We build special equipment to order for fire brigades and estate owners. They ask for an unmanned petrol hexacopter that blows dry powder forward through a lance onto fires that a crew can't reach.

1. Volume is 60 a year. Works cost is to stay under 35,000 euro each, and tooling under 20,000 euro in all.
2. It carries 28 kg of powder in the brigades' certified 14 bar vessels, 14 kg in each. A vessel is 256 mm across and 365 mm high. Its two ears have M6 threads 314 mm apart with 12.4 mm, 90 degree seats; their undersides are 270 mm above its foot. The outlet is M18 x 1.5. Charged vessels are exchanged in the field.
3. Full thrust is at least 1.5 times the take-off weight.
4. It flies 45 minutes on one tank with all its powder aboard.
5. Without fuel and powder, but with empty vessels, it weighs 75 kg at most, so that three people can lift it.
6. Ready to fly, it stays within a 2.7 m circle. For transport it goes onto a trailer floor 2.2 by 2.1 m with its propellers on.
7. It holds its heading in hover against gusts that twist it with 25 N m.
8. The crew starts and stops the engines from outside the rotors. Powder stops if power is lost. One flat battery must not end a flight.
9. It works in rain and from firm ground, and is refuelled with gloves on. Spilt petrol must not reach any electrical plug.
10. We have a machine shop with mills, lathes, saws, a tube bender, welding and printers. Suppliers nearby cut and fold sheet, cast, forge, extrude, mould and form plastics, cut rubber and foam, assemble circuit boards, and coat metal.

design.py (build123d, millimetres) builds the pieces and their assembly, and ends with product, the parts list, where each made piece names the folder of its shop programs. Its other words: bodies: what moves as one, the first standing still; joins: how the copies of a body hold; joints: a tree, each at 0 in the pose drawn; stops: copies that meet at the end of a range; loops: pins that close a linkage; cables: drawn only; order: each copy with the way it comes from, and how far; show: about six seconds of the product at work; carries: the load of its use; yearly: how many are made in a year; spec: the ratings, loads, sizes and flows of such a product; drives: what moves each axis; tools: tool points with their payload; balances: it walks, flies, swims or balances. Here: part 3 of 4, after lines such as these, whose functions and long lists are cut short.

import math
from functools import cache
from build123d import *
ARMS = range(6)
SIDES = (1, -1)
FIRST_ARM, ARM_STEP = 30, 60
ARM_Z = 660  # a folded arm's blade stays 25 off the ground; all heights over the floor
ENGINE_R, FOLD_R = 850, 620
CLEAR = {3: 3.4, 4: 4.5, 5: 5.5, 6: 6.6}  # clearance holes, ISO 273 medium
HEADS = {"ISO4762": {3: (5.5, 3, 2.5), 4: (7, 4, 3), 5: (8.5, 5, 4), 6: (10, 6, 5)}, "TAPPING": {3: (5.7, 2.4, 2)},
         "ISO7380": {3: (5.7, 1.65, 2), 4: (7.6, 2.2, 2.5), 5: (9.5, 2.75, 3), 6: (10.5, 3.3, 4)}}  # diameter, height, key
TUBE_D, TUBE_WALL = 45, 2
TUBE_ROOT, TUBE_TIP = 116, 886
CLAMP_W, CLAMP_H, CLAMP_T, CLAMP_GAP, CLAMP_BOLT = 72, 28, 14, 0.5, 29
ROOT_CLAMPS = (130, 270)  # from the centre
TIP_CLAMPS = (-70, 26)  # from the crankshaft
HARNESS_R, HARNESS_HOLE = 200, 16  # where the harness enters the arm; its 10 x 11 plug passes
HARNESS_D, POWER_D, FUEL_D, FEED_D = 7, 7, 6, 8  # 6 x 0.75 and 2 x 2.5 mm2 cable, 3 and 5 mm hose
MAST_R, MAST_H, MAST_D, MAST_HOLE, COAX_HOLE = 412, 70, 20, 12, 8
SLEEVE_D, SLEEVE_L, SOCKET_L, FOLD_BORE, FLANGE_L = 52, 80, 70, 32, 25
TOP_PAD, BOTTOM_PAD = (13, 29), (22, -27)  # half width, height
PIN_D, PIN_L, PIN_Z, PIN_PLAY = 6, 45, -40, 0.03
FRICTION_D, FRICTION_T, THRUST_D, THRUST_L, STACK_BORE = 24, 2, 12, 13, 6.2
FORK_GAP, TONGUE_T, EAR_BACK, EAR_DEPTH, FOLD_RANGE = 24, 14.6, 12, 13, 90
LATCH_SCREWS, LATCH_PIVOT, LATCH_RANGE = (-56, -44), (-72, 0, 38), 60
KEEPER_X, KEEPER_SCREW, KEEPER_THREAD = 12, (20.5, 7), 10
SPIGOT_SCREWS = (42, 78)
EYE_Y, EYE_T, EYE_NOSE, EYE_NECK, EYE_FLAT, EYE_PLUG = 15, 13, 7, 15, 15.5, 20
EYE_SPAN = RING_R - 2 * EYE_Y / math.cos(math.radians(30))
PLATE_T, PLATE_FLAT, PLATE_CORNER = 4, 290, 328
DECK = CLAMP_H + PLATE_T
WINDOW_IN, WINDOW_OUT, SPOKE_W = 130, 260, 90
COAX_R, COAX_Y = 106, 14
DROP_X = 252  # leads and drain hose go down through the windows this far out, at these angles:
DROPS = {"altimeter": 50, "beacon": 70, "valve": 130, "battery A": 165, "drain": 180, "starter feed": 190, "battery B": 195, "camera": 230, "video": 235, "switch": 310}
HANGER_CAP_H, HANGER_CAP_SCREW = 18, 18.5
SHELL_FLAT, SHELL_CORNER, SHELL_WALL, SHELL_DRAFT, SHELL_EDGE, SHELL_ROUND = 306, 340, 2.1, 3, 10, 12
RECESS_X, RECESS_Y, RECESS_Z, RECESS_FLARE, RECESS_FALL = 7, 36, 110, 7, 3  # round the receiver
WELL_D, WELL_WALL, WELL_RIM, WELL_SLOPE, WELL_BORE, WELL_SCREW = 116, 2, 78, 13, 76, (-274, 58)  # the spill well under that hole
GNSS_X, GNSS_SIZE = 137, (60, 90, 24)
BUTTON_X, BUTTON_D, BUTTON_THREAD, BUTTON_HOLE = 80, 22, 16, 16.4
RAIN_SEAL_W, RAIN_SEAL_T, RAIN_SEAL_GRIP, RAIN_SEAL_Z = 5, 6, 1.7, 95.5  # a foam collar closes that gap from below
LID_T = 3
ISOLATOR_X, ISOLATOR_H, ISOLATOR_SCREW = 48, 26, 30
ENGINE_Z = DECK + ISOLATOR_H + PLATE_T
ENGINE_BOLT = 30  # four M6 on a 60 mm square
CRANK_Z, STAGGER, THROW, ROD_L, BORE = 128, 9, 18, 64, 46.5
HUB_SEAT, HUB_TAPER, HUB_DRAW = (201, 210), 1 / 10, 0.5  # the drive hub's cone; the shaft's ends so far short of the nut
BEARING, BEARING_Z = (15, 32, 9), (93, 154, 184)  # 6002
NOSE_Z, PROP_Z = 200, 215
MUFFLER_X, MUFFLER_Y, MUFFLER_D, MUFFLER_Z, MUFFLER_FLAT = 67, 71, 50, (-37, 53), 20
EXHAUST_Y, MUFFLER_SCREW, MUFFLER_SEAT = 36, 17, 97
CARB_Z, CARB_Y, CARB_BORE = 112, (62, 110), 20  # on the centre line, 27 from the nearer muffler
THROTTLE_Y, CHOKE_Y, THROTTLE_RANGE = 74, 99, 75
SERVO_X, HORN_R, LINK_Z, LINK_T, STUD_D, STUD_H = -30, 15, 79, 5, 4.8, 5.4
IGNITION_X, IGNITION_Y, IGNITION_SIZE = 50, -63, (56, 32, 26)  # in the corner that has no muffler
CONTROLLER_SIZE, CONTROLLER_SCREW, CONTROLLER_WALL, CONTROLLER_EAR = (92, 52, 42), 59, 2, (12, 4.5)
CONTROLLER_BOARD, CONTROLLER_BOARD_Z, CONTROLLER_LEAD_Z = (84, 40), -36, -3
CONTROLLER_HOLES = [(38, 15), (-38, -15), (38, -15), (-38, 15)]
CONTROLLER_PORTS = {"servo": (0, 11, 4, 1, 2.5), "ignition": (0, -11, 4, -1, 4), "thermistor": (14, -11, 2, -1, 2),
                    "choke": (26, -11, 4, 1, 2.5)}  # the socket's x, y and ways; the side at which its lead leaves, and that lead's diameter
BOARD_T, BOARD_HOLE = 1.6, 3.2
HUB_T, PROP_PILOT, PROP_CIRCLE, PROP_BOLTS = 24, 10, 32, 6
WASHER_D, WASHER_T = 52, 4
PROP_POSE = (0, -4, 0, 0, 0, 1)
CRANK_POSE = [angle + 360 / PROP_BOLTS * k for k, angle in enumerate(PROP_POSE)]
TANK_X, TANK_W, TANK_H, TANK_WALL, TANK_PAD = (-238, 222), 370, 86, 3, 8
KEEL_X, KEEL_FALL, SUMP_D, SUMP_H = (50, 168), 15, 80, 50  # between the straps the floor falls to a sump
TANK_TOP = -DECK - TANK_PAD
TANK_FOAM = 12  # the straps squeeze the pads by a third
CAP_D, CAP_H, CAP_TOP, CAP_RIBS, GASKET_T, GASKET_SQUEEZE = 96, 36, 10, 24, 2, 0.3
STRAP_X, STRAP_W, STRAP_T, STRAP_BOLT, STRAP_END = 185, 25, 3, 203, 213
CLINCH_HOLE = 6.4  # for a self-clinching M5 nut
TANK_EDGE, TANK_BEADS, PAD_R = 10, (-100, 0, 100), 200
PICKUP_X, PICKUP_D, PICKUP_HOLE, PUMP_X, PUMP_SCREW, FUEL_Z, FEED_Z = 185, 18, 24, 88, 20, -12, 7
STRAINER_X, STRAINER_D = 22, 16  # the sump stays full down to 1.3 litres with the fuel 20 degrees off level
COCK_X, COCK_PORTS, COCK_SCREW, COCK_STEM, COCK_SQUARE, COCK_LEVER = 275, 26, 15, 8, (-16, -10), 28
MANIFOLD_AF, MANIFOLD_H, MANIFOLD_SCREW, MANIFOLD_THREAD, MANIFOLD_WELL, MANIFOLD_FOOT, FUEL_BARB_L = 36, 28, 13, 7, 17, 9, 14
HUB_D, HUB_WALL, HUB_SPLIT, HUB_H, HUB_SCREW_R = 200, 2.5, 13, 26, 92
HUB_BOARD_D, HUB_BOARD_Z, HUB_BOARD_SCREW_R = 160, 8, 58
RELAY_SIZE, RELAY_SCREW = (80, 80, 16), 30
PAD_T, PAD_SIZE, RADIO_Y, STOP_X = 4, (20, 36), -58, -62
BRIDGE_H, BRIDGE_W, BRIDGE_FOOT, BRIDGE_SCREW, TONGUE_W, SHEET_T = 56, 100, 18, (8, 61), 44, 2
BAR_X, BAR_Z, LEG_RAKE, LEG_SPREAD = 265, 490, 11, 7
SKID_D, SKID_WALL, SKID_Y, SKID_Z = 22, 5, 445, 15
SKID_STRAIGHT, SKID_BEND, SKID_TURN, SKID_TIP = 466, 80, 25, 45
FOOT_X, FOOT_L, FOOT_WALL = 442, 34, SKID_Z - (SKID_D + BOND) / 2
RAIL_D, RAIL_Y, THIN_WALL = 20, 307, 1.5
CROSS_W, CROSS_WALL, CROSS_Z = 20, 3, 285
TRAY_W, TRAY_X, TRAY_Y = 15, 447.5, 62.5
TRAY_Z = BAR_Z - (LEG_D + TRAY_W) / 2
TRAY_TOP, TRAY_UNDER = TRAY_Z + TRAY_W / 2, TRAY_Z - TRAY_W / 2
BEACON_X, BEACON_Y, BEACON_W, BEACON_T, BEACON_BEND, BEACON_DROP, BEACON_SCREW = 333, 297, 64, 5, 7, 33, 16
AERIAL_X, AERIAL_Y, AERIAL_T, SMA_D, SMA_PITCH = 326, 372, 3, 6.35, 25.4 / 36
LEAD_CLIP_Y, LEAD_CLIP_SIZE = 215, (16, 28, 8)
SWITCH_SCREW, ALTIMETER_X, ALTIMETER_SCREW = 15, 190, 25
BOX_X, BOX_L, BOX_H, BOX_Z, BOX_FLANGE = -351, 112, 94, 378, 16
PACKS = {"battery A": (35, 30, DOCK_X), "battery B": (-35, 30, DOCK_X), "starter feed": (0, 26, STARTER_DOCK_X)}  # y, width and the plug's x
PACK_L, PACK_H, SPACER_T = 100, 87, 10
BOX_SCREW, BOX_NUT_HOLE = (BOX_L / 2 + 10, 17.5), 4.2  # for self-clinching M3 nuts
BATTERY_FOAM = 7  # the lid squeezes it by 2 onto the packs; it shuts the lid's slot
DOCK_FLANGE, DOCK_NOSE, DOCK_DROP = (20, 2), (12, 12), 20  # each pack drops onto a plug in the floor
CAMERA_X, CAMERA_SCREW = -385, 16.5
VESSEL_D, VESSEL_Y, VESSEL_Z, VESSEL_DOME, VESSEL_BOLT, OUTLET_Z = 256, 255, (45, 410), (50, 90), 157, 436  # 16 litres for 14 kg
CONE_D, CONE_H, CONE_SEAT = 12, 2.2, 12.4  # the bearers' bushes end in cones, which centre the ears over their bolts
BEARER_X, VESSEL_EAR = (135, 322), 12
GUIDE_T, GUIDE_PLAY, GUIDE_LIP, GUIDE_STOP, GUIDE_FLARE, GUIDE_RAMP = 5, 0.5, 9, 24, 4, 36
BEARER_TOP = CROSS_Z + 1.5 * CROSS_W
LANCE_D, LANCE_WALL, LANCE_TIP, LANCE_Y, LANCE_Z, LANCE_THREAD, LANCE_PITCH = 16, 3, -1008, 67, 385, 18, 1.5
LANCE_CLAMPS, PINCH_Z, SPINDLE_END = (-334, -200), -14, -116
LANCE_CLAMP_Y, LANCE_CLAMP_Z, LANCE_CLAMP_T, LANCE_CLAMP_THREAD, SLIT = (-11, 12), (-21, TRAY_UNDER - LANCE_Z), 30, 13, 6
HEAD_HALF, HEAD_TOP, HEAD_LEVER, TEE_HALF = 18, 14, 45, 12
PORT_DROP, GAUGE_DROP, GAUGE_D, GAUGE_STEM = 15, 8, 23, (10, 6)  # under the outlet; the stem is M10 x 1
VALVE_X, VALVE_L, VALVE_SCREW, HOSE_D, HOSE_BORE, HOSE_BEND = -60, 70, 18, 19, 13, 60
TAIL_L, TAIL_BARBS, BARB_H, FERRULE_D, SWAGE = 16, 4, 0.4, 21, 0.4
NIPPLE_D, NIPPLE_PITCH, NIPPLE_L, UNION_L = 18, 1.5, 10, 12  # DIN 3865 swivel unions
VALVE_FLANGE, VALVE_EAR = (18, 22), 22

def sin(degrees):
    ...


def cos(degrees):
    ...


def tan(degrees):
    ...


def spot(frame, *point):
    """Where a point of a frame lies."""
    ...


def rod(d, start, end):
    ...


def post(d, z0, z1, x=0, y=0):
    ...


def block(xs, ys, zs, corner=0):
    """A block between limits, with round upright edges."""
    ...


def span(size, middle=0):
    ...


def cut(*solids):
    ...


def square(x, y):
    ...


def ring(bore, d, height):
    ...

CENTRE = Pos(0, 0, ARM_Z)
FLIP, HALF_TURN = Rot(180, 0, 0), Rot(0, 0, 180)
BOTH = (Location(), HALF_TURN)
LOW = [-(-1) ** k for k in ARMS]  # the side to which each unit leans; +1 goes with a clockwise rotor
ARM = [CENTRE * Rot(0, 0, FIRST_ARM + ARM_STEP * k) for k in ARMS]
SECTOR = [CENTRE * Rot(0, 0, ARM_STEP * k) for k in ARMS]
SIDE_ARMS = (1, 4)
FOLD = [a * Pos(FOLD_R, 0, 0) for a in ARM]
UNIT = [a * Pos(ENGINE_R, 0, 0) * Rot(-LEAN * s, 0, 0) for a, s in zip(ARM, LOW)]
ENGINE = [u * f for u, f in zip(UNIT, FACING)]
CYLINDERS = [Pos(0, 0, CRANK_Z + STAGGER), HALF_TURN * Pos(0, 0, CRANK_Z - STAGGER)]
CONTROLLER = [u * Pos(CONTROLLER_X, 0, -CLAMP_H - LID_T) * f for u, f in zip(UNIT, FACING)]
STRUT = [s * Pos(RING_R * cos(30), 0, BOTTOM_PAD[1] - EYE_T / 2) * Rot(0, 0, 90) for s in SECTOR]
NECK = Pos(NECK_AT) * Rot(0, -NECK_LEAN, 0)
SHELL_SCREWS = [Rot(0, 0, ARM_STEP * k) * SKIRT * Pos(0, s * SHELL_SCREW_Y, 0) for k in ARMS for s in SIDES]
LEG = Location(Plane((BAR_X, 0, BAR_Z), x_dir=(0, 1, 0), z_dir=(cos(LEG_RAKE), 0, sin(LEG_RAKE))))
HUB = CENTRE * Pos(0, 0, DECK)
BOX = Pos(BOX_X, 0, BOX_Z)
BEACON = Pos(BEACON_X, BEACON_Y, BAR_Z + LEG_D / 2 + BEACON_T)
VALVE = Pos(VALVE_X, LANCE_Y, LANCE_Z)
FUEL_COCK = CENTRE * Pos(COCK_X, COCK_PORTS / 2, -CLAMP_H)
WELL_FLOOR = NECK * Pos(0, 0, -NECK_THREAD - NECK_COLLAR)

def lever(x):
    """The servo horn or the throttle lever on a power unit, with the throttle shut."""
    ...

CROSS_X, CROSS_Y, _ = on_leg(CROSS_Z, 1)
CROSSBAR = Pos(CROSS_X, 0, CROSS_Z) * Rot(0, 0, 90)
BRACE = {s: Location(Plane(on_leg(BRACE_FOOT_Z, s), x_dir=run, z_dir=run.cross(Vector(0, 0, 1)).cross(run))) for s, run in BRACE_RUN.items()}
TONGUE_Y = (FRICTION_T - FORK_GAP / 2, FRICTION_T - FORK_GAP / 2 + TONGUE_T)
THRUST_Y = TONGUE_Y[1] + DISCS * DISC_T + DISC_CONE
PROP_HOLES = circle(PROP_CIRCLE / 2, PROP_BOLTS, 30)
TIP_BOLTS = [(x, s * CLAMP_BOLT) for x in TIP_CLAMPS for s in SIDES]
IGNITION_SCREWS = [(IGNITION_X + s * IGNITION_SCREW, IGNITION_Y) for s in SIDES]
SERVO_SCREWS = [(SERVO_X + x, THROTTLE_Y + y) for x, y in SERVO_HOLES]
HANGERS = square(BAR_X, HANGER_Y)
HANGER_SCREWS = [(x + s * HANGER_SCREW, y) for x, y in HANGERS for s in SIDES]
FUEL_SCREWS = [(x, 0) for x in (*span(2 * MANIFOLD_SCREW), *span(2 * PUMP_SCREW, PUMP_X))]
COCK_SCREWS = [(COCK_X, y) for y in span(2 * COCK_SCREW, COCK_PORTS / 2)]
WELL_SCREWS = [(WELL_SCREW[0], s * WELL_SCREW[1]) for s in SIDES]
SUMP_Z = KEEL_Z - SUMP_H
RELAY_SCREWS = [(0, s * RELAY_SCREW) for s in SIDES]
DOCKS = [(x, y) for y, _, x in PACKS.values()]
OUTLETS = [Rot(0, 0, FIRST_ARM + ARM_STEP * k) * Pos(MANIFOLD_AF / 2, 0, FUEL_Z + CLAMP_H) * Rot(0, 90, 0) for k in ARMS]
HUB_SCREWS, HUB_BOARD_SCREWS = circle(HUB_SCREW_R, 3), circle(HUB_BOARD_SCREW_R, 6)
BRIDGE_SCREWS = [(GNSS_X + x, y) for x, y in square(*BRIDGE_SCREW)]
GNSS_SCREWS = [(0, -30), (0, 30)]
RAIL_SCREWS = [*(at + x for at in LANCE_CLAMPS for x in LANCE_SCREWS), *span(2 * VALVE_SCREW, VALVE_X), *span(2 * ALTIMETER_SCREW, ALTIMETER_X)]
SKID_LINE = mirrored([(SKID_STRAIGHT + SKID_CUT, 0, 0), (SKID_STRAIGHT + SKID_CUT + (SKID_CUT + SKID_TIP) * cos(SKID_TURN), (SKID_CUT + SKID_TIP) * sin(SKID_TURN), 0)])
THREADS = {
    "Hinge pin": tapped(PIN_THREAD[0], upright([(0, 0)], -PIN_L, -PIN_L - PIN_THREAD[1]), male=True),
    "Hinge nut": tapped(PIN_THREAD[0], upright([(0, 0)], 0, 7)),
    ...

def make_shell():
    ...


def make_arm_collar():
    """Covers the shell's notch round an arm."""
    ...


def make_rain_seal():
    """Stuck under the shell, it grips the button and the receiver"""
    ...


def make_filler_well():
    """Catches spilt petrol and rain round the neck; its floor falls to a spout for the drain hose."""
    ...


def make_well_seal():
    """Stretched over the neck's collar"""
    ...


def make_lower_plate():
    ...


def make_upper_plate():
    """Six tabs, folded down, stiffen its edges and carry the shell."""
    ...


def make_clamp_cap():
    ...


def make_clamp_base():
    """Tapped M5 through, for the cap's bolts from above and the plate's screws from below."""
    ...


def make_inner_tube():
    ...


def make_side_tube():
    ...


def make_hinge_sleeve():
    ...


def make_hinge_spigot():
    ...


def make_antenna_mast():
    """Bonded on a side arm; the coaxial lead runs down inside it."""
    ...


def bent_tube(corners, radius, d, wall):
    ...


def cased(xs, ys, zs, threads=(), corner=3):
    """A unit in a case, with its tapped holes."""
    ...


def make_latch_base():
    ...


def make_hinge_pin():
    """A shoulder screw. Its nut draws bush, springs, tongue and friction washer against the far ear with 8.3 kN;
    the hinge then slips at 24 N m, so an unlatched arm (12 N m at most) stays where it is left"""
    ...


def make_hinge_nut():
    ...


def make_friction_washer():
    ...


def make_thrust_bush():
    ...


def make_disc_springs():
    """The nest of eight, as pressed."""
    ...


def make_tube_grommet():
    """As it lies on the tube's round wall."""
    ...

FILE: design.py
@cache
def make_strap_nut():
    with BuildPart() as nut:
        add(post(8.7, 0, 2))
        add(post(CLINCH_HOLE - 0.1, -2.2, 0))
        Hole(5 / 2)
    return nut.part


@cache
def make_lid_nut():
    with BuildPart() as nut:
        add(post(6.3, 0, 1.5))
        add(post(BOX_NUT_HOLE, -0.9, 0))
        Hole(3 / 2)
    return nut.part


@cache
def make_fuel_barb():
    with BuildPart() as barb:
        with BuildSketch():
            RegularPolygon(4, 6, major_radius=False)
        extrude(amount=4)
        add(post(5, -5, 0))
        add(post(4, 4, FUEL_BARB_L))
        Hole(2.4 / 2)
    return barb.part


@cache
def make_fuel_elbow():
    z = FEED_Z + CLAMP_H - MANIFOLD_H
    with BuildPart() as elbow:
        add(block(span(13), span(13), (0, z + 5), 2))
        add(post(10, -5, 0))
        add(rod(6, (0, 0, z), (18, 0, z)))
        cut(post(6, -5, z + 2), rod(4, (0, 0, z), (18, 0, z)))
    return elbow.part


@cache
def make_fuel_pump():
    with BuildPart() as pump:
        add(cased(span(56), span(34), (0, 14), THREADS["Fuel pump"]))
        add(rod(32, (-28, 0, 27), (28, 0, 27)))
        add(rod(6, (-38, 0, FEED_Z + CLAMP_H), (38, 0, FEED_Z + CLAMP_H)))
    return pump.part


@cache
def make_fuel_pickup():
    """Rubber-bushed tank fitting with level sensor, and a barb for the pipe in the tank."""
    z = FUEL_Z - TANK_TOP
    with BuildPart() as pickup:
        add(post(32, 1.5, 20))
        add(post(16, 20, z + 6))
        add(rod(6, (0, 0, z), (20, 0, z)))
        add(post(PICKUP_D, -10, 2))
        add(post(5.6, -24, 0))
    return pickup.part


@cache
def make_pickup_hose():
    """Formed to shape, it keeps its strainer on the sump's floor."""
    x, foot = STRAINER_X - PICKUP_X, SUMP_Z - TANK_TOP + TANK_WALL + 2
    knee = TANK_WALL + 16 - TANK_H
    with BuildPart() as hose:
        add(bent_tube([(0, -10, 0), (0, knee, 0), (x, knee + x * tan(KEEL_FALL / 2), 0), (x, foot + STRAINER_D, 0)], 30, FEED_D, 1.5))
        add(rod(STRAINER_D, (x, foot, 0), (x, foot + STRAINER_D, 0)))
    return hose.part


@cache
def make_sump_drain():
    with BuildPart() as drain:
        add(post(PICKUP_D, -2, TANK_WALL + 3))
        add(post(26, -5, -1.5))
        with BuildSketch(Plane.XY.offset(-5)):
            RegularPolygon(7, 6, major_radius=False)
        extrude(amount=-12)
    return drain.part


@cache
def make_fuel_cock():
    """On the lower plate's rear rim, with both barbs toward the tank."""
    z = FUEL_Z + CLAMP_H
    with BuildPart() as cock:
        add(cased(span(22), span(2 * COCK_SCREW + 12), (0, z + 8), THREADS["Fuel cock"]))
        for y in span(COCK_PORTS):
            add(rod(6, (0, y, z), (-23, y, z)))
        cut(post(COCK_STEM + 0.06, 0, z), post(2 * COCK_STEM + 0.06, z - 5.1, z + 5.1))
    return cock.part


@cache
def make_fuel_spindle():
    z = FUEL_Z + CLAMP_H
    with BuildPart() as spindle:
        add(post(2 * COCK_STEM, z - 5, z + 5))
        add(post(COCK_STEM, COCK_SQUARE[1], z))
        add(block(span(5), span(5), COCK_SQUARE))
        cut(*(rod(3, t["from"], t["to"]) for t in THREADS["Fuel spindle"]))
    return spindle.part


@cache
def make_fuel_lever():
    """Under the plate, where a hand reaches it from behind; it points aft when open."""
    with BuildPart() as handle:
        with BuildSketch(Plane.XY.offset(COCK_SQUARE[0])):
            with Locations((COCK_LEVER / 2 - 3, 0)):
                SlotOverall(COCK_LEVER + 6, 12)
            Rectangle(5, 5, mode=Mode.SUBTRACT)
        extrude(amount=COCK_SQUARE[1] - COCK_SQUARE[0])
    return handle.part


@cache
def make_flight_controller():
    return cased(span(72), span(46), (0, 18))


@cache
def make_radio():
    return cased(span(66), span(38), (0, 16))


@cache
def make_stop_receiver():
    return cased(span(62), span(38), (0, 16))


@cache
def make_starter_relay():
    return cased(span(RELAY_SIZE[0]), span(RELAY_SIZE[1]), (-RELAY_SIZE[2], 0), THREADS["Starter relay"])


@cache
def make_satellite_receiver():
    return cased(span(GNSS_SIZE[0]), span(GNSS_SIZE[1]), (0, GNSS_SIZE[2]), THREADS["Satellite receiver"], 7)


@cache
def make_arming_button():
    with BuildPart() as button:
        add(post(BUTTON_D, 0, 21))
        chamfer(button.faces().sort_by(Axis.Z)[-1].edges(), 1.5)
        cut(post(13, 15, 21))
        add(post(BUTTON_THREAD, -20, 0))
    return button.part


@cache
def make_button_cap():
    with BuildPart() as cap:
        add(post(13, 15, 20.5))
    return cap.part


def panel_nut(thread, flats, height):
    with BuildPart() as nut:
        with BuildSketch():
            RegularPolygon(flats / 2, 6, major_radius=False)
            Circle(thread / 2, mode=Mode.SUBTRACT)
        extrude(amount=height)
    return nut.part


@cache
def make_button_nut():
    return panel_nut(BUTTON_THREAD, 19, 4)


@cache
def make_heading_antenna():
    with BuildPart() as antenna:
        add(post(28, 0, 45))
        fillet(antenna.faces().sort_by(Axis.Z)[-1].edges(), 5)
        add(post(COAX_HOLE - 0.3, -8, 0))
    return antenna.part


@cache
def make_radio_aerial():
    with BuildPart() as aerial:
        add(post(14, 0, 12))
        fillet(aerial.faces().sort_by(Axis.Z)[-1].edges(), 4)
        add(post(SMA_D, -10, 0))
        add(post(5, -130, 0))
    return aerial.part


@cache
def make_aerial_nut():
    return panel_nut(SMA_D, 8, 2)


@cache
def make_beacon():
    with BuildPart() as beacon:
        add(block((0, 11), span(46), span(30), 2))
        add(rod(26, (11, 0, 0), (32, 0, 0)))
        fillet(beacon.faces().sort_by(Axis.X)[-1].edges(), 12)
        cut(*(rod(4, t["from"], t["to"]) for t in THREADS["Beacon"]))
    return beacon.part


@cache
def make_master_switch():
    with BuildPart() as switch:
        add(cased((-7, 12), span(45), (-26, 0), THREADS["Master switch"], 2))
        add(block((10, 16), span(26), (-20, -6), 2))
    return switch.part


@cache
def make_altimeter():
    return cased(span(76), span(60), (-22, 0), THREADS["Altimeter"], 6)


@cache
def make_camera():
    with BuildPart() as camera:
        add(cased(span(30), span(46), (-30, 0), THREADS["Camera"]))
        add(rod(18, (-15, 0, -16), (-29, 0, -16)))
    return camera.part


def battery_pack(width, socket_x):
    """With its socket sunk in its underside."""
    with BuildPart() as case:
        add(cased(span(PACK_L), span(width), (0, PACK_H)))
        cut(post(DOCK_FLANGE[0] + 1, 0, DOCK_FLANGE[1] + 0.5, socket_x), post(DOCK_NOSE[0] + 0.1, 0, DOCK_NOSE[1] + 0.5, socket_x))
    return case.part


@cache
def make_battery():
    return battery_pack(*PACKS["battery A"][1:])


@cache
def make_starter_battery():
    return battery_pack(*PACKS["starter feed"][1:])


@cache
def make_pack_plug():
    with BuildPart() as plug:
        add(post(DOCK_NOSE[0], 0, DOCK_NOSE[1]))
        chamfer(plug.faces().sort_by(Axis.Z)[-1].edges(), 1.5)
        add(post(DOCK_FLANGE[0], 0, DOCK_FLANGE[1]))
        add(post(BUTTON_THREAD, -10, 0))
        add(post(BUTTON_THREAD - 2, -SHEET_T - DOCK_DROP - 6, 0))
    return plug.part


@cache
def make_vessel():
    r, (low, high) = VESSEL_D / 2, (z - BEARER_TOP for z in VESSEL_Z)
    with BuildPart() as vessel:
        add(block(span(2 * VESSEL_BOLT + 28), span(CROSS_W), (0, VESSEL_EAR), 6))  # ears
        add(post(2 * HEAD_HALF, high - 6, high + 4))
        for wall, mode in ((0, Mode.ADD), (1.5, Mode.SUBTRACT)):
            with BuildSketch(Plane.XZ):
                with BuildLine():
                    foot = EllipticalCenterArc((0, low + VESSEL_DOME[0]), r - wall, VESSEL_DOME[0] - wall, 270, arc_size=90)
                    crown = EllipticalCenterArc((0, high - VESSEL_DOME[1]), r - wall, VESSEL_DOME[1] - wall, 0, arc_size=90)
                    Line(foot @ 1, crown @ 0)
                    Line(crown @ 1, foot @ 0)
                make_face()
            revolve(mode=mode)
        cut(post(30, high - 10, high + 4))
        with Locations([Pos(s * VESSEL_BOLT, 0) * FLIP for s in SIDES]):
            CounterSinkHole(6 / 2, CONE_SEAT / 2, VESSEL_EAR, 90)
    return vessel.part


@cache
def make_vessel_head():
    """An angle cock over the dip tube, with a nipple toward the valve. Gauge, charging valve and burst disc open below its ball"""
    low, high, z = (v - BEARER_TOP for v in (*VESSEL_Z, OUTLET_Z))
    top, ports, seat = z + HEAD_TOP, z - PORT_DROP, HEAD_HALF - GAUGE_STEM[1]
    with BuildPart() as head:
        add(block(span(2 * HEAD_HALF), span(2 * HEAD_HALF), (high + 4, top), 6))
        add(post(30, high - 8, high + 4))
        add(post(14, low + 14, high))
        add(rod(NIPPLE_D, (0, 0, z), (0, -HEAD_HALF - NIPPLE_L, z)))
        with BuildSketch(Plane.YZ):  # the hexagons of charging valve and burst disc
            with Locations((0, ports)):
                RegularPolygon(6, 6, major_radius=False)
        extrude(amount=HEAD_HALF + 6, both=True)
        add(rod(9, (0, 0, ports), (HEAD_HALF + 20, 0, ports)))  # the charging valve's cap
        for x, y in ((7, 13), (-13, -7)):  # the lever's stops
            add(post(4, top, top + 5, x, y))
        with Locations((0, 0, z)):
            Sphere(10.03, mode=Mode.SUBTRACT)
        cut(post(10, low, z), rod(10, (0, 0, z), (0, -HEAD_HALF - NIPPLE_L, z)), post(7.06, z, top))
        cut(rod(4, (-HEAD_HALF - 5, 0, ports), (HEAD_HALF + 5, 0, ports)), rod(2, (0, 0, ports), (0, seat + 1, z - GAUGE_DROP)))
        cut(rod(GAUGE_STEM[0], (0, seat, z - GAUGE_DROP), (0, HEAD_HALF, z - GAUGE_DROP)))
    return head.part


@cache
def make_vessel_cock():
    """Ball, stem and lever, open. It is shut whenever the vessel is off the craft or a union is undone"""
    with BuildPart() as cock:
        Sphere(10)
        add(post(7, 8, HEAD_TOP + 1))
        add(block(span(10), (-5, HEAD_LEVER), (HEAD_TOP + 1, HEAD_TOP + 5), 4))
        Sphere(5, mode=Mode.SUBTRACT)
        cut(post(9.8, -11, 0), rod(9.8, (0, 0, 0), (0, -11, 0)))
    return cock.part


@cache
def make_vessel_gauge():
    with BuildPart() as gauge:
        add(rod(GAUGE_D, (0, HEAD_HALF, -GAUGE_DROP), (0, HEAD_HALF + 12, -GAUGE_DROP)))
        fillet(gauge.faces().sort_by(Axis.Y)[-1].edges(), 1.5)
        add(rod(GAUGE_STEM[0], (0, HEAD_HALF - GAUGE_STEM[1], -GAUGE_DROP), (0, HEAD_HALF, -GAUGE_DROP)))
    return gauge.part


def powder_hose(side):
    """From a vessel's head down to the valve's tee, at 45 degrees."""
    start, end, fall = side * (VESSEL_Y - HEAD_HALF), LANCE_Y + side * TEE_HALF, OUTLET_Z - LANCE_Z
    knee = (VESSEL_Y - HEAD_HALF - LANCE_Y - TEE_HALF - fall) / 2
    line = [(start - side * UNION_L, OUTLET_Z), (start - side * knee, OUTLET_Z), (start - side * (knee + fall), LANCE_Z), (end + side * UNION_L, LANCE_Z)]
    return bent_tube([(y - end, z - LANCE_Z, 0) for y, z in line], HOSE_BEND, HOSE_D, (HOSE_D - HOSE_BORE) / 2)


@cache
def make_hose_union():
    """A swivel nut on a barbed tail; the swaged ferrule squeezes the hose onto the barbs."""
    r, step = HOSE_BORE / 2, TAIL_L / TAIL_BARBS
    with BuildPart() as union:
        with BuildSketch():
            RegularPolygon(11, 6, major_radius=False)
        extrude(amount=UNION_L)
        with BuildSketch(Plane.XZ):
            barbs = [(r + rise, UNION_L + step * k + along) for k in range(TAIL_BARBS) for rise, along in ((0, 1), (BARB_H, 1), (0, step))]
            Polygon((0, UNION_L), (r, UNION_L), *barbs, (0, UNION_L + TAIL_L), align=None)
        revolve()
        with Locations((0, 0, UNION_L)):
            add(ring(HOSE_D - 2 * SWAGE, FERRULE_D, TAIL_L))
        cut(post(NIPPLE_D, 0, NIPPLE_L))
        Hole(10 / 2)
    return union.part


@cache
def make_short_hose():
    return powder_hose(1)


@cache
def make_long_hose():
    return powder_hose(-1)


@cache
def make_valve_body():
    """With a flange for its actuator, and a tee for both hoses."""
    tee = -VALVE_X
    with BuildPart() as valve:
        with BuildSketch(Plane.YZ):
            RegularPolygon(12, 6, major_radius=False)
        extrude(amount=VALVE_L / 2, both=True)
        add(rod(32, (-16, 0, 0), (16, 0, 0)))
        add(post(18, 0, VALVE_FLANGE[0]))
        add(block(span(24), span(2 * VALVE_EAR + 10), VALVE_FLANGE, 6))
        with Locations([(0, s * VALVE_EAR) for s in SIDES]):
            Hole(CLEAR[4] / 2)
        add(rod(17, (0, 0, 0), (tee, 0, 0)))
        add(block(span(24, tee), span(2 * TEE_HALF), span(24), 2))
        add(rod(NIPPLE_D, (tee, -TEE_HALF - NIPPLE_L, 0), (tee, TEE_HALF + NIPPLE_L, 0)))
        Sphere(10.03, mode=Mode.SUBTRACT)
        cut(rod(10, (-VALVE_L, 0, 0), (tee, 0, 0)), rod(10.5, (tee, -VALVE_L, 0), (tee, VALVE_L, 0)), post(7.06, 0, VALVE_FLANGE[1]))
        cut(*(rod(t["d"], t["from"], t["to"]) for t in THREADS["Valve body"] if not t["male"]))
    return valve.part


def valve_stem():
    """The stem's end, with two flats."""
    return post(7, VALVE_FLANGE[1], 30) & block(span(5), span(7), (0, 30))


@cache
def make_valve_ball():
    with BuildPart() as ball:
        Sphere(10)
        add(post(7, 8, VALVE_FLANGE[1]))
        add(valve_stem())
        cut(rod(10, (0, -11, 0), (0, 11, 0)))
    return ball.part


@cache
def make_valve_actuator():
    with BuildPart() as actuator:
        add(cased(span(56), span(2 * VALVE_EAR + 10), (VALVE_FLANGE[1], TRAY_UNDER - LANCE_Z), THREADS["Valve actuator"], 6))
        cut(post(14.06, 0, 40.1))
    return actuator.part


@cache
def make_actuator_output():
    with BuildPart() as output:
        add(post(14, VALVE_FLANGE[1] + 0.1, 40))
        cut(valve_stem())
    return output.part


# ================================================================ Standard parts
@cache
def make_standard(name):
    """A screw or dowel by its name."""
    norm, size = name.split()
    d, length = map(float, size.lstrip("M").split("x"))
    with BuildPart() as part:
        if norm == "ISO2338":
            add(post(d, 0, length))
            chamfer(part.edges().filter_by(GeomType.CIRCLE), d / 10)
        else:
            head, height, key = HEADS[norm][d]
            crown = 0.45 * head if norm == "ISO4762" else 0.3 * head
            rim = 0.9 * height if norm == "ISO4762" else 0.3 * height
            with BuildSketch(Plane.XZ):
                Polygon((0, -length), (0.4 * d, -length), (d / 2, 0.1 * d - length), (d / 2, 0), (head / 2, 0), (head / 2, rim), (crown, height), (0, height), align=None)
            revolve()
            with BuildSketch(Plane.XY.offset(height)):
                RegularPolygon(key / 2, 6, major_radius=False)
            extrude(amount=-0.55 * height, mode=Mode.SUBTRACT)
    return part.part


def flanged(name, d, t):
    """A button screw with the flange of ISO 7380-2."""
    with BuildPart() as screw:
        add(make_standard(name))
        add(post(d, 0, t))
    return screw.part


@cache
def make_link_screw():
    return flanged("ISO7380 M3x6", 6.9, 0.7)


@cache
def make_shell_screw():
    return flanged("ISO7380 M4x8", 9.4, 0.8)


# ================================================================ Where every copy goes
def each(frames, *places):
    """These places in each of these frames."""
    return [frame * place for frame in frames for place in places or [Location()]]


def down(points, z):
    """Screws that go in from above, with their heads on this height."""
    return [Pos(x, y, z) for x, y in points]


def up(points, z):
    return [Pos(x, y, z) * FLIP for x, y in points]


def drop(name):
    """Where a lead goes down through a window; it is turned over so that the clip's jaw lies toward the window's middle."""
    k = round(DROPS[name] / ARM_STEP)
    aside = DROPS[name] - ARM_STEP * k
    return SECTOR[k] * Pos(DROP_X, DROP_X * tan(aside), PLATE_T / 2 - DECK) * Rot(180 * (aside > 0), 0, 0)

def on_pin(y):
    """Along each hinge pin, toward its head."""
    return each(FOLD, Pos(0, y, PIN_Z) * Rot(-90, 0, 0))


def on_controller(ways):
    """The sockets of one size."""
    return each(CONTROLLER, *down([(x, y) for x, y, n, *_ in CONTROLLER_PORTS.values() if n == ways], CONTROLLER_TOP))


CRANKS = [engine * Rot(0, 0, angle) for engine, angle in zip(ENGINE, CRANK_POSE)]
PLAIN_ARMS = [k for k in ARMS if k not in SIDE_ARMS]
ROTOR = [engine * Pos(0, 0, PROP_Z) * Rot(0, 0, angle) for engine, angle in zip(ENGINE, PROP_POSE)]
BARRELS = each(ENGINE, *CYLINDERS)
BIG_ENDS = [engine * barrel * Pos(-THROW * sin(angle), THROW * cos(angle), 0) * Rot(0, 0, -math.degrees(math.asin(THROW * cos(angle) / ROD_L)))
            for engine, angle in zip(ENGINE, CRANK_POSE) for barrel in CYLINDERS]
SMALL_ENDS = [Location(spot(big_end, ROD_L, 0, 0), barrel.orientation) for big_end, barrel in zip(BIG_ENDS, BARRELS)]
ROOT_BOLTS = [(r, s * CLAMP_BOLT) for r in ROOT_CLAMPS for s in SIDES]
SKIDS = [Pos(0, s * SKID_Y, SKID_Z) * Rot(90, 0, 0) for s in SIDES]
VESSELS = each(BOTH, Pos(0, VESSEL_Y, BEARER_TOP))
HOSE = {s: Pos(0, LANCE_Y + s * TEE_HALF, LANCE_Z) * Plane.YZ.location for s in SIDES}
TRAY = Pos(0, 0, TRAY_Z)
TRAY_SCREWS = [(x, TRAY_Y) for x in RAIL_SCREWS] + [(TRAY_X, s * SWITCH_SCREW) for s in SIDES]
BRIDGE = HUB * Pos(GNSS_X, 0, BRIDGE_H)
BUTTON = HUB * Pos(BUTTON_X, 0, BRIDGE_H)
ON_PADS = each([HUB * Pos(0, 0, HUB_H + PAD_T)], Location(), Pos(0, RADIO_Y), Pos(STOP_X, 0) * Rot(0, 0, 90))
PINCH = [Pos(x, LANCE_Y + LANCE_CLAMP_Y[0], LANCE_Z + PINCH_Z) * Rot(90, 0, 0) for x in LANCE_CLAMPS]
CONTROLLER_TOP = CONTROLLER_BOARD_Z + BOARD_T

AT = {
    "Lower plate": [CENTRE * Pos(0, 0, -DECK)],
    "Upper plate": [CENTRE],
    "Root clamp base": each(ARM, *up([(r, 0) for r in ROOT_CLAMPS], 0)),
    "Root clamp cap": each(ARM, *down([(r, 0) for r in ROOT_CLAMPS], 0)),
    "Root dowel": each(ARM, Pos(ROOT_CLAMPS[0], 0, -CLAMP_H)),
    "Root screw": each(ARM, *up(ROOT_BOLTS, -DECK)),
    "Root bolt": each(ARM, *down(ROOT_BOLTS, DECK)),
    "Shell": [CENTRE],
    "Shell screw": each([CENTRE], *SHELL_SCREWS),
    "Arm collar": each(ARM, Pos(SHELL_CORNER + 0.5, 0, 0)),
    "Rain seal": [CENTRE * Pos(GNSS_X, 0, RAIN_SEAL_Z) * Rot(0, RECESS_FALL, 0)],
    "Filler well": [CENTRE],
    "Well seal": [CENTRE * WELL_FLOOR * Pos(0, 0, WELL_WALL)],
    "Well screw": each([HUB], *down(WELL_SCREWS, PLATE_T)),
    "Inner tube": [ARM[k] * Pos(TUBE_ROOT, 0, 0) for k in PLAIN_ARMS],
    "Side tube": [ARM[k] * Pos(TUBE_ROOT, 0, 0) for k in SIDE_ARMS],
    "Tube grommet": each(ARM, Pos(HARNESS_R, 0, 0)),
    "Antenna mast": [ARM[k] * Pos(MAST_R, 0, 0) for k in SIDE_ARMS],
    "Heading antenna": [ARM[k] * Pos(MAST_R, 0, MAST_H) for k in SIDE_ARMS],
    "Hinge sleeve": FOLD,
    "Hinge spigot": FOLD,
    "Friction washer": on_pin(-FORK_GAP / 2),
    "Disc springs": on_pin(TONGUE_Y[1]),
    "Thrust bush": on_pin(THRUST_Y),
    "Hinge pin": on_pin(THRUST_Y + THRUST_L),
    "Hinge nut": each(on_pin(-BOTTOM_PAD[0]), FLIP),
    "Latch base": FOLD,
    "Latch lever": FOLD,
    "Latch screw": each(FOLD, *down([(x, 0) for x in LATCH_SCREWS], TOP_PAD[1] + 2)),
    "Latch keeper": FOLD,
    "Keeper screw": each(FOLD, *down([(KEEPER_SCREW[0], s * KEEPER_SCREW[1]) for s in SIDES], TOP_PAD[1] + 2)),
    "Outer tube": each(FOLD, Pos(FLANGE_L, 0, 0)),
    "Spigot screw": each(FOLD, *up([(x, 0) for x in SPIGOT_SCREWS], -TUBE_D / 2)),
    "Arm plug": each(UNIT, Pos(TUBE_TIP - ENGINE_R, 0, 0)),
    "Strut": STRUT,
    "Strut eye": each(STRUT, *each(BOTH, Pos(-EYE_SPAN / 2, 0, 0))),
    "Strut screw": each(STRUT, *up([(x, 0) for x in span(EYE_SPAN)], -EYE_T / 2)),
    "Tip clamp base": each(UNIT, *up([(x, 0) for x in TIP_CLAMPS], 0)),
    "Tip clamp cap": each(UNIT, *down([(x, 0) for x in TIP_CLAMPS], 0)),
    "Tip dowel": each(UNIT, Pos(TIP_CLAMPS[1], 0, -CLAMP_H)),
    "Tip bolt": each(UNIT, *down(TIP_BOLTS, DECK)),
    "Tip screw": each(UNIT, *up(TIP_BOLTS, -CLAMP_H - LID_T)),
    "Mount plate": each(UNIT, Pos(0, 0, CLAMP_H)),
    "Controller plate": CONTROLLER,
    "Harness grommet": CONTROLLER,
    "Controller case": CONTROLLER,
    "Controller board": each(CONTROLLER, Pos(0, 0, CONTROLLER_BOARD_Z)),
    "Harness plug": each(CONTROLLER, Pos(0, 0, CONTROLLER_TOP)),
    "Lead plug": on_controller(4),
    "Probe plug": on_controller(2),
    "Controller board screw": each(CONTROLLER, *down(CONTROLLER_HOLES, CONTROLLER_TOP)),
    "Controller case screw": each(CONTROLLER, *up([(s * CONTROLLER_SCREW, 0) for s in SIDES], -CONTROLLER_EAR[1])),
    "Isolator": each(UNIT, *down([(s * ISOLATOR_X, 0) for s in SIDES], DECK)),
    "Isolator foot screw": each(UNIT, *up(square(ISOLATOR_X, ISOLATOR_SCREW), CLAMP_H)),
    "Isolator head screw": each(UNIT, *down(square(ISOLATOR_X, ISOLATOR_SCREW), ENGINE_Z)),
    "Engine plate": each(ENGINE, Pos(0, 0, ENGINE_Z - PLATE_T / 2)),
    "Lead bush": each(ENGINE, Pos(IGNITION_X, IGNITION_Y, ENGINE_Z) * FLIP),
    "Engine bolt": each(UNIT, *up(square(ENGINE_BOLT, ENGINE_BOLT), ENGINE_Z - PLATE_T)),
    "Lower crankcase": ENGINE,
    "Upper crankcase": ENGINE,
    "Main bearing": each(ENGINE, *(Pos(0, 0, z) for z in BEARING_Z)),
    "Shaft seal": each(ENGINE, Pos(0, 0, NOSE_Z - 6)),
    "Crankshaft": CRANKS,
    "Drive hub": CRANKS,
    "Hub nut": each(CRANKS, Pos(0, 0, HUB_SEAT[1])),
    "Hall sensor": ENGINE,
    "Starter gears": ENGINE,
    "Starter motor": ENGINE,
    "Cylinder": BARRELS,
    "Spark plug": BARRELS,
    "Connecting rod": BIG_ENDS,
    "Piston": SMALL_ENDS,
    "Muffler": each(BARRELS, Pos(MUFFLER_X, 0, 0)),
    "Muffler screw": each(BARRELS, *(Pos(MUFFLER_X, MUFFLER_SEAT, z) * Rot(-90, 0, 0) for z in span(2 * MUFFLER_SCREW))),
    "Reed block": each(ENGINE, Pos(0, 0, CARB_Z)),
    "Carburettor": each(ENGINE, Pos(0, 0, CARB_Z)),
    "Throttle": each(ENGINE, lever(0)),
    "Choke": each(ENGINE, Pos(0, CHOKE_Y, CARB_Z)),
    "Choke servo": each(ENGINE, Pos(0, CHOKE_Y, CARB_Z)),
    "Air filter": [engine * Pos(0, CARB_Y[1], CARB_Z) * Rot(0, 90 - 90 * s, 0) for engine, s in zip(ENGINE, LOW)],
    "Ignition box": each(ENGINE, Pos(IGNITION_X, IGNITION_Y, ENGINE_Z)),
    "Ignition screw": each(ENGINE, *up(IGNITION_SCREWS, ENGINE_Z - PLATE_T)),
    "Servo": each(ENGINE, Pos(SERVO_X, THROTTLE_Y, ENGINE_Z)),
    "Servo horn": each(ENGINE, lever(SERVO_X)),
    "Servo screw": each(ENGINE, *down(SERVO_SCREWS, ENGINE_Z + 2.5)),
    "Throttle link": each(ENGINE, Pos(spot(lever(SERVO_X / 2), 0, HORN_R, (STUD_H - LINK_T) / 2))),
    "Link screw": each(ENGINE, lever(SERVO_X) * Pos(0, HORN_R, STUD_H), lever(0) * Pos(0, HORN_R, 0) * FLIP),
    "Propeller CW": ROTOR[1::2],
    "Propeller CCW": ROTOR[::2],
    "Hub washer": each(ROTOR, Pos(0, 0, HUB_T)),
    "Propeller bolt": each(ROTOR, *down(PROP_HOLES, HUB_T + WASHER_T)),
    "Fuel tank": [CENTRE],
    "Filler neck": [CENTRE * NECK],
    "Cap gasket": [CENTRE * NECK],
    "Filler cap": [CENTRE * NECK * Pos(0, 0, CAP_TOP + GASKET_T - GASKET_SQUEEZE)],
    "Cap vent": [CENTRE * NECK * Pos(0, 0, CAP_TOP + GASKET_T - GASKET_SQUEEZE)],
    "Tank pad": [ARM[k] * Pos(PAD_R, 0, -DECK - TANK_FOAM) for k in PLAIN_ARMS],
    "Tank strap": [CENTRE * Pos(s * STRAP_X, 0, -DECK) * Rot(0, 0, 90) for s in SIDES],
    "Strap bolt": up(square(STRAP_X, STRAP_BOLT), ARM_Z - DECK - STRAP_T),
    "Strap nut": down(square(STRAP_X, STRAP_BOLT), ARM_Z - CLAMP_H),
    "Tank bush": each([CENTRE], Pos(PICKUP_X, 0, TANK_TOP - TANK_WALL), Pos(0, 0, SUMP_Z)),
    "Sump drain": [CENTRE * Pos(0, 0, SUMP_Z)],
    "Fuel pickup": [CENTRE * Pos(PICKUP_X, 0, TANK_TOP)],
    "Pickup hose": [CENTRE * Pos(PICKUP_X, 0, TANK_TOP) * Rot(90, 0, 0)],
    "Fuel cock": [FUEL_COCK],
    "Fuel spindle": [FUEL_COCK],
    "Fuel lever": [FUEL_COCK],
    "Lever screw": [FUEL_COCK * Pos(0, 0, COCK_SQUARE[0]) * FLIP],
    "Fuel pump": [CENTRE * Pos(PUMP_X, 0, -CLAMP_H)],
    "Fuel manifold": [CENTRE * Pos(0, 0, -CLAMP_H)],
    "Fuel elbow": [CENTRE * Pos(0, 0, MANIFOLD_H - CLAMP_H)],
    "Fuel barb": each([CENTRE * Pos(0, 0, -CLAMP_H)], *OUTLETS),
    "Pump screw": up(FUEL_SCREWS + COCK_SCREWS, ARM_Z - DECK),
    "Coax bush": [ARM[k] * Pos(COAX_R, COAX_Y, CLAMP_H) for k in SIDE_ARMS],
    "Edge clip": [drop(name) * Pos(WINDOW_OUT - DROP_X, 0, 0) for name in DROPS],
    "Hub box": [HUB],
    "Starter relay": [HUB],
    "Relay screw": each([HUB], *down(RELAY_SCREWS, HUB_WALL)),
    "Hub board": [HUB * Pos(0, 0, HUB_BOARD_Z)],
    "Hub board screw": each([HUB], *down(HUB_BOARD_SCREWS, HUB_BOARD_Z + BOARD_T)),
    "Hub lid": [HUB],
    "Hub lid screw": each([HUB], *down(HUB_SCREWS, HUB_H)),
    "Damping pad": each(ON_PADS, *down([(s * PAD_SIZE[0], 0) for s in SIDES], -PAD_T)),
    "Flight controller": ON_PADS[:1],
    "Radio": ON_PADS[1:2],
    "Stop receiver": ON_PADS[2:],
    "Receiver bridge": [HUB * Pos(GNSS_X, 0, 0)],
    "Bridge screw": each([HUB], *down(BRIDGE_SCREWS, SHEET_T)),
    "Satellite receiver": [BRIDGE],
    "Receiver screw": each([BRIDGE], *up(GNSS_SCREWS, -SHEET_T)),
    "Arming button": [BUTTON],
    "Button cap": [BUTTON],
    "Button nut": [BUTTON * Pos(0, 0, -SHEET_T) * FLIP],
    "Leg hanger": down(HANGERS, BAR_Z),
    "Hanger screw": down(HANGER_SCREWS, ARM_Z - CLAMP_H),
    "Hanger cap": up(HANGERS, BAR_Z),
    "Hanger cap screw": up([(x + s * HANGER_CAP_SCREW, y) for x, y in HANGERS for s in SIDES], BAR_Z - HANGER_CAP_H),
    "Leg frame": each(BOTH, LEG),
    "Skid": SKIDS,
    "Skid sleeve": each(SKIDS, *(Pos(s * FOOT_X, 0, 0) for s in SIDES)),
    "Skid plug": each(SKIDS, *(turn * Pos(SKID_LINE[-1]) * Rot(0, 0, SKID_TURN) for turn in (Location(), Rot(0, 180, 0)))),
    "Side rail": [Pos(0, s * RAIL_Y, BAR_Z) * Rot(90, 0, 0) for s in SIDES],
    "Crossbar": each(BOTH, CROSSBAR),
    "Brace left": each(BOTH, BRACE[1]),
    "Brace right": each(BOTH, BRACE[-1]),
    "Vessel bearer": each(BOTH, *down([(VESSEL_BOLT, s * VESSEL_Y) for s in SIDES], CROSS_Z + CROSS_W)),
    "Lance rail": [TRAY * Pos(0, TRAY_Y, 0)],
    "Tray rail": [TRAY * HALF_TURN * Pos(0, TRAY_Y, 0)],
    "Tray front": [TRAY * Rot(0, 0, 90) * Pos(0, TRAY_X, 0)],
    "Tray rear": [TRAY * Rot(0, 0, -90) * Pos(0, TRAY_X, 0)],
    "Bearer bush": each(BOTH, *down([(VESSEL_BOLT, s * VESSEL_Y) for s in SIDES], BEARER_TOP)),
    "Vessel guide": each(BOTH, *(Plane((BEARER_X[0] - GUIDE_T / 2, s * VESSEL_Y, BEARER_TOP), x_dir=(0, s, 0), z_dir=(s, 0, 0)).location for s in SIDES)),
    "Rail bush": down(TRAY_SCREWS, TRAY_UNDER),
    "Rail screw": down(TRAY_SCREWS, TRAY_TOP),
    "Master switch": [Pos(TRAY_X, 0, TRAY_UNDER)],
    "Altimeter": [Pos(ALTIMETER_X, TRAY_Y, TRAY_UNDER)],
    "Battery box": [BOX],
    "Lid nut": each([BOX], *up(square(*BOX_SCREW), BOX_H - SHEET_T)),
    "Battery spacer": [BOX * Pos(0, 0, SHEET_T)],
    "Battery": [BOX * Pos(0, PACKS[f"battery {pack}"][0], SHEET_T) for pack in "AB"],
    "Starter battery": [BOX * Pos(0, 0, SHEET_T)],
    "Pack plug": each([BOX], *down(DOCKS, SHEET_T)),
    "Plug nut": each([BOX], *up(DOCKS, 0)),
    "Battery pad": [BOX * Pos(0, 0, BOX_H - BATTERY_FOAM)],
    "Battery lid": [BOX * Pos(0, 0, BOX_H)],
    "Battery lid screw": each([BOX], *down(square(*BOX_SCREW), BOX_H + SHEET_T)),
    "Camera": [Pos(CAMERA_X, 0, BOX_Z)],
    "Camera screw": down([(CAMERA_X, s * CAMERA_SCREW) for s in SIDES], BOX_Z + SHEET_T),
    "Beacon bracket": [BEACON],
    "Beacon": [BEACON * Pos(0, 0, -BEACON_DROP)],
    "Beacon bush": [BEACON * Pos(PLATE_T - BEACON_T, 0, -BEACON_DROP) * Rot(0, -90, 0)],
    "Beacon screw": [BEACON * Pos(-BEACON_T, s * BEACON_SCREW, -BEACON_DROP) * Rot(0, -90, 0) for s in SIDES],
    "Aerial tab": down([(AERIAL_X, s * AERIAL_Y) for s in SIDES], CROSS_Z + CROSS_W / 2),
    "Radio aerial": down([(AERIAL_X, s * AERIAL_Y) for s in SIDES], CROSS_Z + CROSS_W / 2 + AERIAL_T),
    "Aerial nut": up([(AERIAL_X, s * AERIAL_Y) for s in SIDES], CROSS_Z + CROSS_W / 2),
    "Lead clip": down([(CROSS_X, s * LEAD_CLIP_Y) for s in SIDES], CROSS_Z + CROSS_W / 2),
    "Vessel": VESSELS,
    "Vessel head": VESSELS,
    "Vessel cock": each(BOTH, Pos(0, VESSEL_Y, OUTLET_Z)),
    "Vessel gauge": each(BOTH, Pos(0, VESSEL_Y, OUTLET_Z)),
    "Vessel bolt": up(square(VESSEL_BOLT, VESSEL_Y), BEARER_TOP - CROSS_W),
    "Hose union": [*each(BOTH, Pos(0, VESSEL_Y - HEAD_HALF, OUTLET_Z) * Rot(90, 0, 0)), *(Pos(HOSE[s].position) * Rot(-90 * s, 0, 0) for s in SIDES)],
    "Short hose": [HOSE[1]],
    "Long hose": [HOSE[-1]],
    "Valve body": [VALVE],
    "Valve ball": [VALVE],
    "Valve actuator": [VALVE],
    "Actuator output": [VALVE],
    "Valve screw": each([VALVE], *up([(0, s * VALVE_EAR) for s in SIDES], VALVE_FLANGE[0])),
    "Lance": [Pos(LANCE_TIP, LANCE_Y, LANCE_Z)],
    "Lance clamp": [Pos(x, LANCE_Y, LANCE_Z) for x in LANCE_CLAMPS],
    "Clamp spindle": PINCH[:1],
    "Pinch screw": PINCH[1:],
}

# ================================================================ Pieces
AL6061, AL7075, AL5052 = "aluminium 6061-T6", "aluminium 7075-T6", "aluminium 5052-H32"
GREY, DARK, BRIGHT, BLACK, RED = "#7f8f95 anodised aluminium", "#3a4246 anodised aluminium", "aluminium", "black plastic", "#c0211b"
GEAR = "#6c7a80 paint"
MADE = {
    (AL5052, DARK): ["Upper plate"],
    (AL5052, BRIGHT): ["Tank strap", "Receiver bridge"],
    (AL5052, "#a9b9bf anodised aluminium"): ["Battery lid"],
    (AL5052, GEAR): ["Battery box", "Beacon bracket", "Aerial tab", "Vessel guide"],
    (AL6061, DARK): ["Lower plate", "Root clamp base", "Root clamp cap", "Tip clamp base", "Tip clamp cap", "Leg hanger", "Hanger cap", "Mount plate", "Engine plate", "Controller plate"],
    (AL6061, GREY): ["Inner tube", "Side tube", "Outer tube", "Strut", "Strut eye", "Lance clamp", "Fuel manifold", "Bearer bush", "Rail bush"],
    (AL6061, GEAR): ["Leg frame", "Skid", "Side rail", "Crossbar", "Brace left", "Brace right", "Vessel bearer", "Lance rail", "Tray rail", "Tray front", "Tray rear"],
    (AL7075, GREY): ["Hinge sleeve", "Hinge spigot", "Lance", "Clamp spindle"],
    (AL7075, BRIGHT): ["Hub washer"],
    ("ASA", f"{RED} plastic"): ["Shell"],
    ("PA12", f"{RED} plastic"): ["Arm collar", "Filler well"],
    ("PA12", BLACK): ["Antenna mast", "Controller case", "Hub box", "Hub lid"],
    ("HDPE", "white plastic"): ["Fuel tank"],
    ("acetal (POM)", "#434c51 plastic"): ["Filler cap", "Throttle link"],
    ("rubber NBR", "black rubber"): ["Cap gasket", "Well seal"],
    ("rubber EPDM", "#666f73 rubber"): ["Skid sleeve"],
    ("foam", "black rubber"): ["Battery spacer", "Battery pad", "Damping pad", "Tank pad", "Rain seal"],  # closed-cell nitrile foam, which bears petrol
    ("FR4", "green plastic"): ["Controller board", "Hub board"],
}
SAME_SHAPE = {f"{place} clamp {half}": f"clamp_{half}" for place in ("Root", "Tip") for half in ("base", "cap")}
STANDARD = {
    "ISO2338 4x8": ["Root dowel", "Tip dowel"],
    "TAPPING 3x8": ["Controller board screw", "Hub board screw"],
    "ISO7380 M3x6": ["Servo screw", "Battery lid screw", "Camera screw"],
    "ISO7380 M3x8": ["Relay screw"],
    "ISO7380 M4x8": ["Keeper screw", "Bridge screw", "Receiver screw"],
    "ISO7380 M4x10": ["Latch screw", "Ignition screw", "Pump screw", "Valve screw", "Well screw"],
    "ISO7380 M4x12": ["Beacon screw"],
    "ISO7380 M4x25": ["Rail screw"],
    "ISO7380 M4x30": ["Hub lid screw"],
    "ISO7380 M4x6": ["Spigot screw"],
    "ISO7380 M6x16": ["Hanger screw"],
    "ISO4762 M3x8": ["Controller case screw"],
    "ISO4762 M5x10": ["Strap bolt"],
    "ISO4762 M5x12": ["Isolator foot screw", "Isolator head screw"],
    "ISO4762 M5x16": ["Root screw", "Tip screw"],
    "ISO4762 M5x20": ["Strut screw", "Pinch screw"],
    "ISO4762 M5x30": ["Hanger cap screw"],
    "ISO4762 M5x40": ["Propeller bolt"],
    "ISO4762 M5x45": ["Root bolt", "Tip bolt"],
    "ISO4762 M5x70": ["Muffler screw"],
    "ISO4762 M6x16": ["Engine bolt"],
    "ISO4762 M6x30": ["Vessel bolt"],
}
UNITS = {  # bought units: their parts with finish and grams
    "two-stroke two-cylinder boxer petrol motor 122 cc 13 hp with electric starter and choke servo": {
        "Lower crankcase": ("#8d9698 paint", 310), "Upper crankcase": ("#8d9698 paint", 300), "Main bearing": ("steel", 30), "Shaft seal": ("black rubber", 6),
        "Crankshaft": ("steel", 430), "Drive hub": (BRIGHT, 60), "Hub nut": ("steel", 5), "Hall sensor": (BLACK, 4), "Cylinder": (BRIGHT, 350), "Spark plug": ("chrome", 24),
        "Connecting rod": ("steel", 40), "Piston": (BRIGHT, 68), "Reed block": (BLACK, 25), "Carburettor": (BRIGHT, 100), "Throttle": ("brass", 12),
        "Choke": ("zinc steel", 8), "Choke servo": ("#a5aeb1 paint", 22), "Air filter": ("chrome", 90), "Starter gears": (BRIGHT, 190), "Starter motor": ("black paint", 260)},
    "balanced carbon propeller 29 x 10, clockwise, 8000 rpm": {"Propeller CW": ("#4f585a paint", 240)},
    "balanced carbon propeller 29 x 10, anticlockwise, 8000 rpm": {"Propeller CCW": ("#4f585a paint", 240)},
    "side-outlet muffler for 122 cc twin": {"Muffler": (BRIGHT, 112)},
    "twin CDI ignition 6 to 8.4 V 7 W": {"Ignition box": ("#a5aeb1 paint", 140)},
    "standard servo 7.4 V 2 A 2 N m": {"Servo": (BLACK, 62), "Servo horn": (BRIGHT, 4)},
    "wire-rope isolator 80 x 26, 300 N in tension": {"Isolator": (BRIGHT, 62)},
    "adjustable over-centre toggle latch 180 kg with safety catch": {"Latch base": ("stainless steel", 24), "Latch lever": ("stainless steel", 45)},
    "hardened shoulder screw 6 x 45 with M5 thread": {"Hinge pin": ("zinc steel", 14)},
    "sintered bronze friction washer 6.2 x 24 x 2": {"Friction washer": ("brass", 6)},
    "nest of eight disc springs 18 x 6.2 x 0.8, 7.1 high when free": {"Disc springs": ("blackened steel", 11)},
    "flanged lock nut M5, strength class 10": {"Hinge nut": ("zinc steel", 2)},
    "ground steel spacer bush 6 x 12 x 13": {"Thrust bush": ("zinc steel", 8)},
    "Micro-Fit 3.0 socket and plug, 6 ways": {"Harness plug": (BLACK, 3)},
    "Micro-Fit 3.0 socket and plug, 4 ways": {"Lead plug": (BLACK, 2)},
    "Micro-Fit 3.0 socket and plug, 2 ways": {"Probe plug": (BLACK, 1)},
    "keeper for toggle latch": {"Latch keeper": ("stainless steel", 8)},
    "ribbed rubber tube plug 45 with two slit holes": {"Arm plug": ("black rubber", 12)},
    "domed rubber tube plug 22": {"Skid plug": ("#4c5558 rubber", 6)},
    "split rubber grommet 16 x 6.5": {"Harness grommet": ("black rubber", 1)},
    "split rubber grommet 16 x 13.5": {"Tube grommet": ("black rubber", 1)},
    "split flanged rubber cable bush 8 x 4": {"Coax bush": ("black rubber", 1), "Beacon bush": ("black rubber", 1)},
    "split flanged FKM cable bush 22 x 18": {"Lead bush": ("black rubber", 1)},
    "edge clip with cable tie, for 3 to 6 mm plate": {"Edge clip": (BLACK, 1)},
    "self-adhesive cable clip 16 x 28": {"Lead clip": ("#8fa3a8 plastic", 1)},
    "flanged button screw M3x6": {"Link screw": ("stainless steel", 0.6), "Lever screw": ("stainless steel", 0.6)},
    "flanged button screw M4x8": {"Shell screw": ("stainless steel", 1.4)},
    "CLINCH M3": {"Lid nut": ("zinc steel", 0.3)},
    "self-clinching nut M5": {"Strap nut": ("zinc steel", 1)},
    "rubber tank bush 24 x 18": {"Tank bush": ("black rubber", 2)},
    "spin-weld HDPE filler neck M64x3": {"Filler neck": (BLACK, 40)},
    "tank vent valve M5": {"Cap vent": (BLACK, 1)},
    "hose barb M5 with sealing ring, for 3 mm hose": {"Fuel barb": ("brass", 3)},
    "swivel elbow hose barb M10x1 with sealing ring": {"Fuel elbow": ("brass", 18)},
    "petrol feed pump with regulator and anti-siphon valve 7.4 V 5 W": {"Fuel pump": (BLACK, 130)},
    "tank fitting with level sensor 7.4 V": {"Fuel pickup": (BRIGHT, 55)},
    "push-in tank drain with screw cap": {"Sump drain": (BRIGHT, 15)},
    "quarter-turn panel fuel cock with detents, for 5 mm hose": {"Fuel cock": (BRIGHT, 45), "Fuel spindle": ("stainless steel", 22), "Fuel lever": (f"{RED} plastic", 3)},
    "formed in-tank fuel hose 5 x 8 with weighted strainer": {"Pickup hose": ("black rubber", 30)},
    "flight controller with IMU, barometer, two supplies and two CAN ports 7.4 V 4 W": {"Flight controller": ("#30343a plastic", 90)},
    "control and video radio 7.4 V 5 W": {"Radio": ("#5b6570 plastic", 60)},
    "868 MHz emergency-stop receiver with relay and inner antenna 7.4 V 0.5 W": {"Stop receiver": ("#5b6570 plastic", 40)},
    "potted six-way solid-state starter relay with CAN and current limit, 60 A": {"Starter relay": (BLACK, 190)},
    "dual-antenna GNSS receiver with compass 7.4 V 2 W": {"Satellite receiver": ("#6d868d plastic", 120)},
    "sealed push button 16 mm 2 A": {"Arming button": ("stainless steel", 22), "Button cap": (BLACK, 1)},
    "panel nut M16x1": {"Button nut": ("stainless steel", 3), "Plug nut": ("stainless steel", 3)},
    "helical GNSS antenna": {"Heading antenna": ("#a9bcc2 plastic", 20)},
    "2.4 GHz whip aerial with bulkhead base": {"Radio aerial": ("#d5dcde plastic", 12)},
    "SMA panel nut": {"Aerial nut": ("brass", 0.4)},
    "LED status beacon 7.4 V 3 W": {"Beacon": ("#b9c6ca plastic", 30)},
    "sealed two-pole master switch off-stop-run 2 A": {"Master switch": ("#77858a plastic", 40)},
    "radar altimeter 7.4 V 2 W": {"Altimeter": (BLACK, 110)},
    "forward camera 7.4 V 2 W": {"Camera": (BLACK, 55)},
    "sealed lithium battery pack 7.4 V 14 Ah with protection and thermistor": {"Battery": ("#27425f plastic", 540)},
    "sealed lithium starter battery pack 14.8 V 4 Ah 100 A with protection and thermistor": {"Starter battery": ("#5f2727 plastic", 440)},
    "sealed keyed two-pole bulkhead plug M16x1 60 A": {"Pack plug": (BLACK, 14)},
    "certified dry-powder pressure vessel 16 L 14 bar with cock, gauge, charging valve and burst disc": {
        "Vessel": (f"{RED} paint", 3950), "Vessel head": ("brass", 520), "Vessel cock": ("chrome", 40), "Vessel gauge": ("chrome", 15)},
    "swivel hose union M18x1.5 with O-ring, barbed tail and swaged ferrule": {"Hose union": ("brass", 40)},
    "powder hose 13 x 19, 150 long": {"Short hose": ("black rubber", 35)},
    "powder hose 13 x 19, 285 long": {"Long hose": ("black rubber", 65)},
    "ball valve DN10 PN40 with tee": {"Valve body": ("brass", 340), "Valve ball": ("chrome", 25)},
    "quarter-turn actuator with gear motor and spring return 7.4 V 6 W": {"Valve actuator": (BLACK, 150), "Actuator output": ("steel", 18)},
}
PIECES = {
    **{name: {"folder": SAME_SHAPE.get(name, name.lower().replace(" ", "_")), "material": material, "finish": finish} for (material, finish), names in MADE.items() for name in names},
    **{name: {"bought": size, "finish": "stainless steel"} for size, names in STANDARD.items() for name in names},
    **{name: {"bought": unit, "finish": finish, "grams": grams} for unit, parts in UNITS.items() for name, (finish, grams) in parts.items()},
}
for name, piece in PIECES.items():
    if name in THREADS:
        piece["threads"] = THREADS[name]
    if "bought" in piece and piece["finish"].endswith("rubber"):
        piece["material"] = "rubber NBR"
PIECES["Filler neck"]["material"] = "HDPE"
PIECES["Propeller CW"]["material"] = PIECES["Propeller CCW"]["material"] = "carbon fibre"
PIECES["Shaft seal"]["material"] = PIECES["Lead bush"]["material"] = "rubber FKM"


def copies(name, make=None):
    """A piece at each of its places."""
    shape = make() if make else make_standard(PIECES[name]["bought"])
    return [place * shape for place in AT[name]]


if __name__ == "__main__":
    assembly = Compound(children=[
        *copies("Lower plate", make_lower_plate),  # Lower plate
        *copies("Upper plate", make_upper_plate),  # Upper plate
        *copies("Root clamp base", make_clamp_base),  # Root clamp base
        *copies("Root clamp cap", make_clamp_cap),  # Root clamp cap
        *copies("Root dowel"),  # Root dowel
        *copies("Root screw"),  # Root screw
        *copies("Root bolt"),  # Root bolt
        *copies("Shell", make_shell),  # Shell
        *copies("Shell screw", make_shell_screw),  # Shell screw
        *copies("Arm collar", make_arm_collar),  # Arm collar
        *copies("Rain seal", make_rain_seal),  # Rain seal
        *copies("Filler well", make_filler_well),  # Filler well
        *copies("Well seal", make_well_seal),  # Well seal
        *copies("Well screw"),  # Well screw
        *copies("Inner tube", make_inner_tube),  # Inner tube
        *copies("Side tube", make_side_tube),  # Side tube
        *copies("Tube grommet", make_tube_grommet),  # Tube grommet
        *copies("Antenna mast", make_antenna_mast),  # Antenna mast
        *copies("Heading antenna", make_heading_antenna),  # Heading antenna
        *copies("Hinge sleeve", make_hinge_sleeve),  # Hinge sleeve
        *copies("Hinge spigot", make_hinge_spigot),  # Hinge spigot
        *copies("Hinge pin", make_hinge_pin),  # Hinge pin
        *copies("Hinge nut", make_hinge_nut),  # Hinge nut
        *copies("Friction washer", make_friction_washer),  # Friction washer
        *copies("Disc springs", make_disc_springs),  # Disc springs
        *copies("Thrust bush", make_thrust_bush),  # Thrust bush
        *copies("Latch base", make_latch_base),  # Latch base
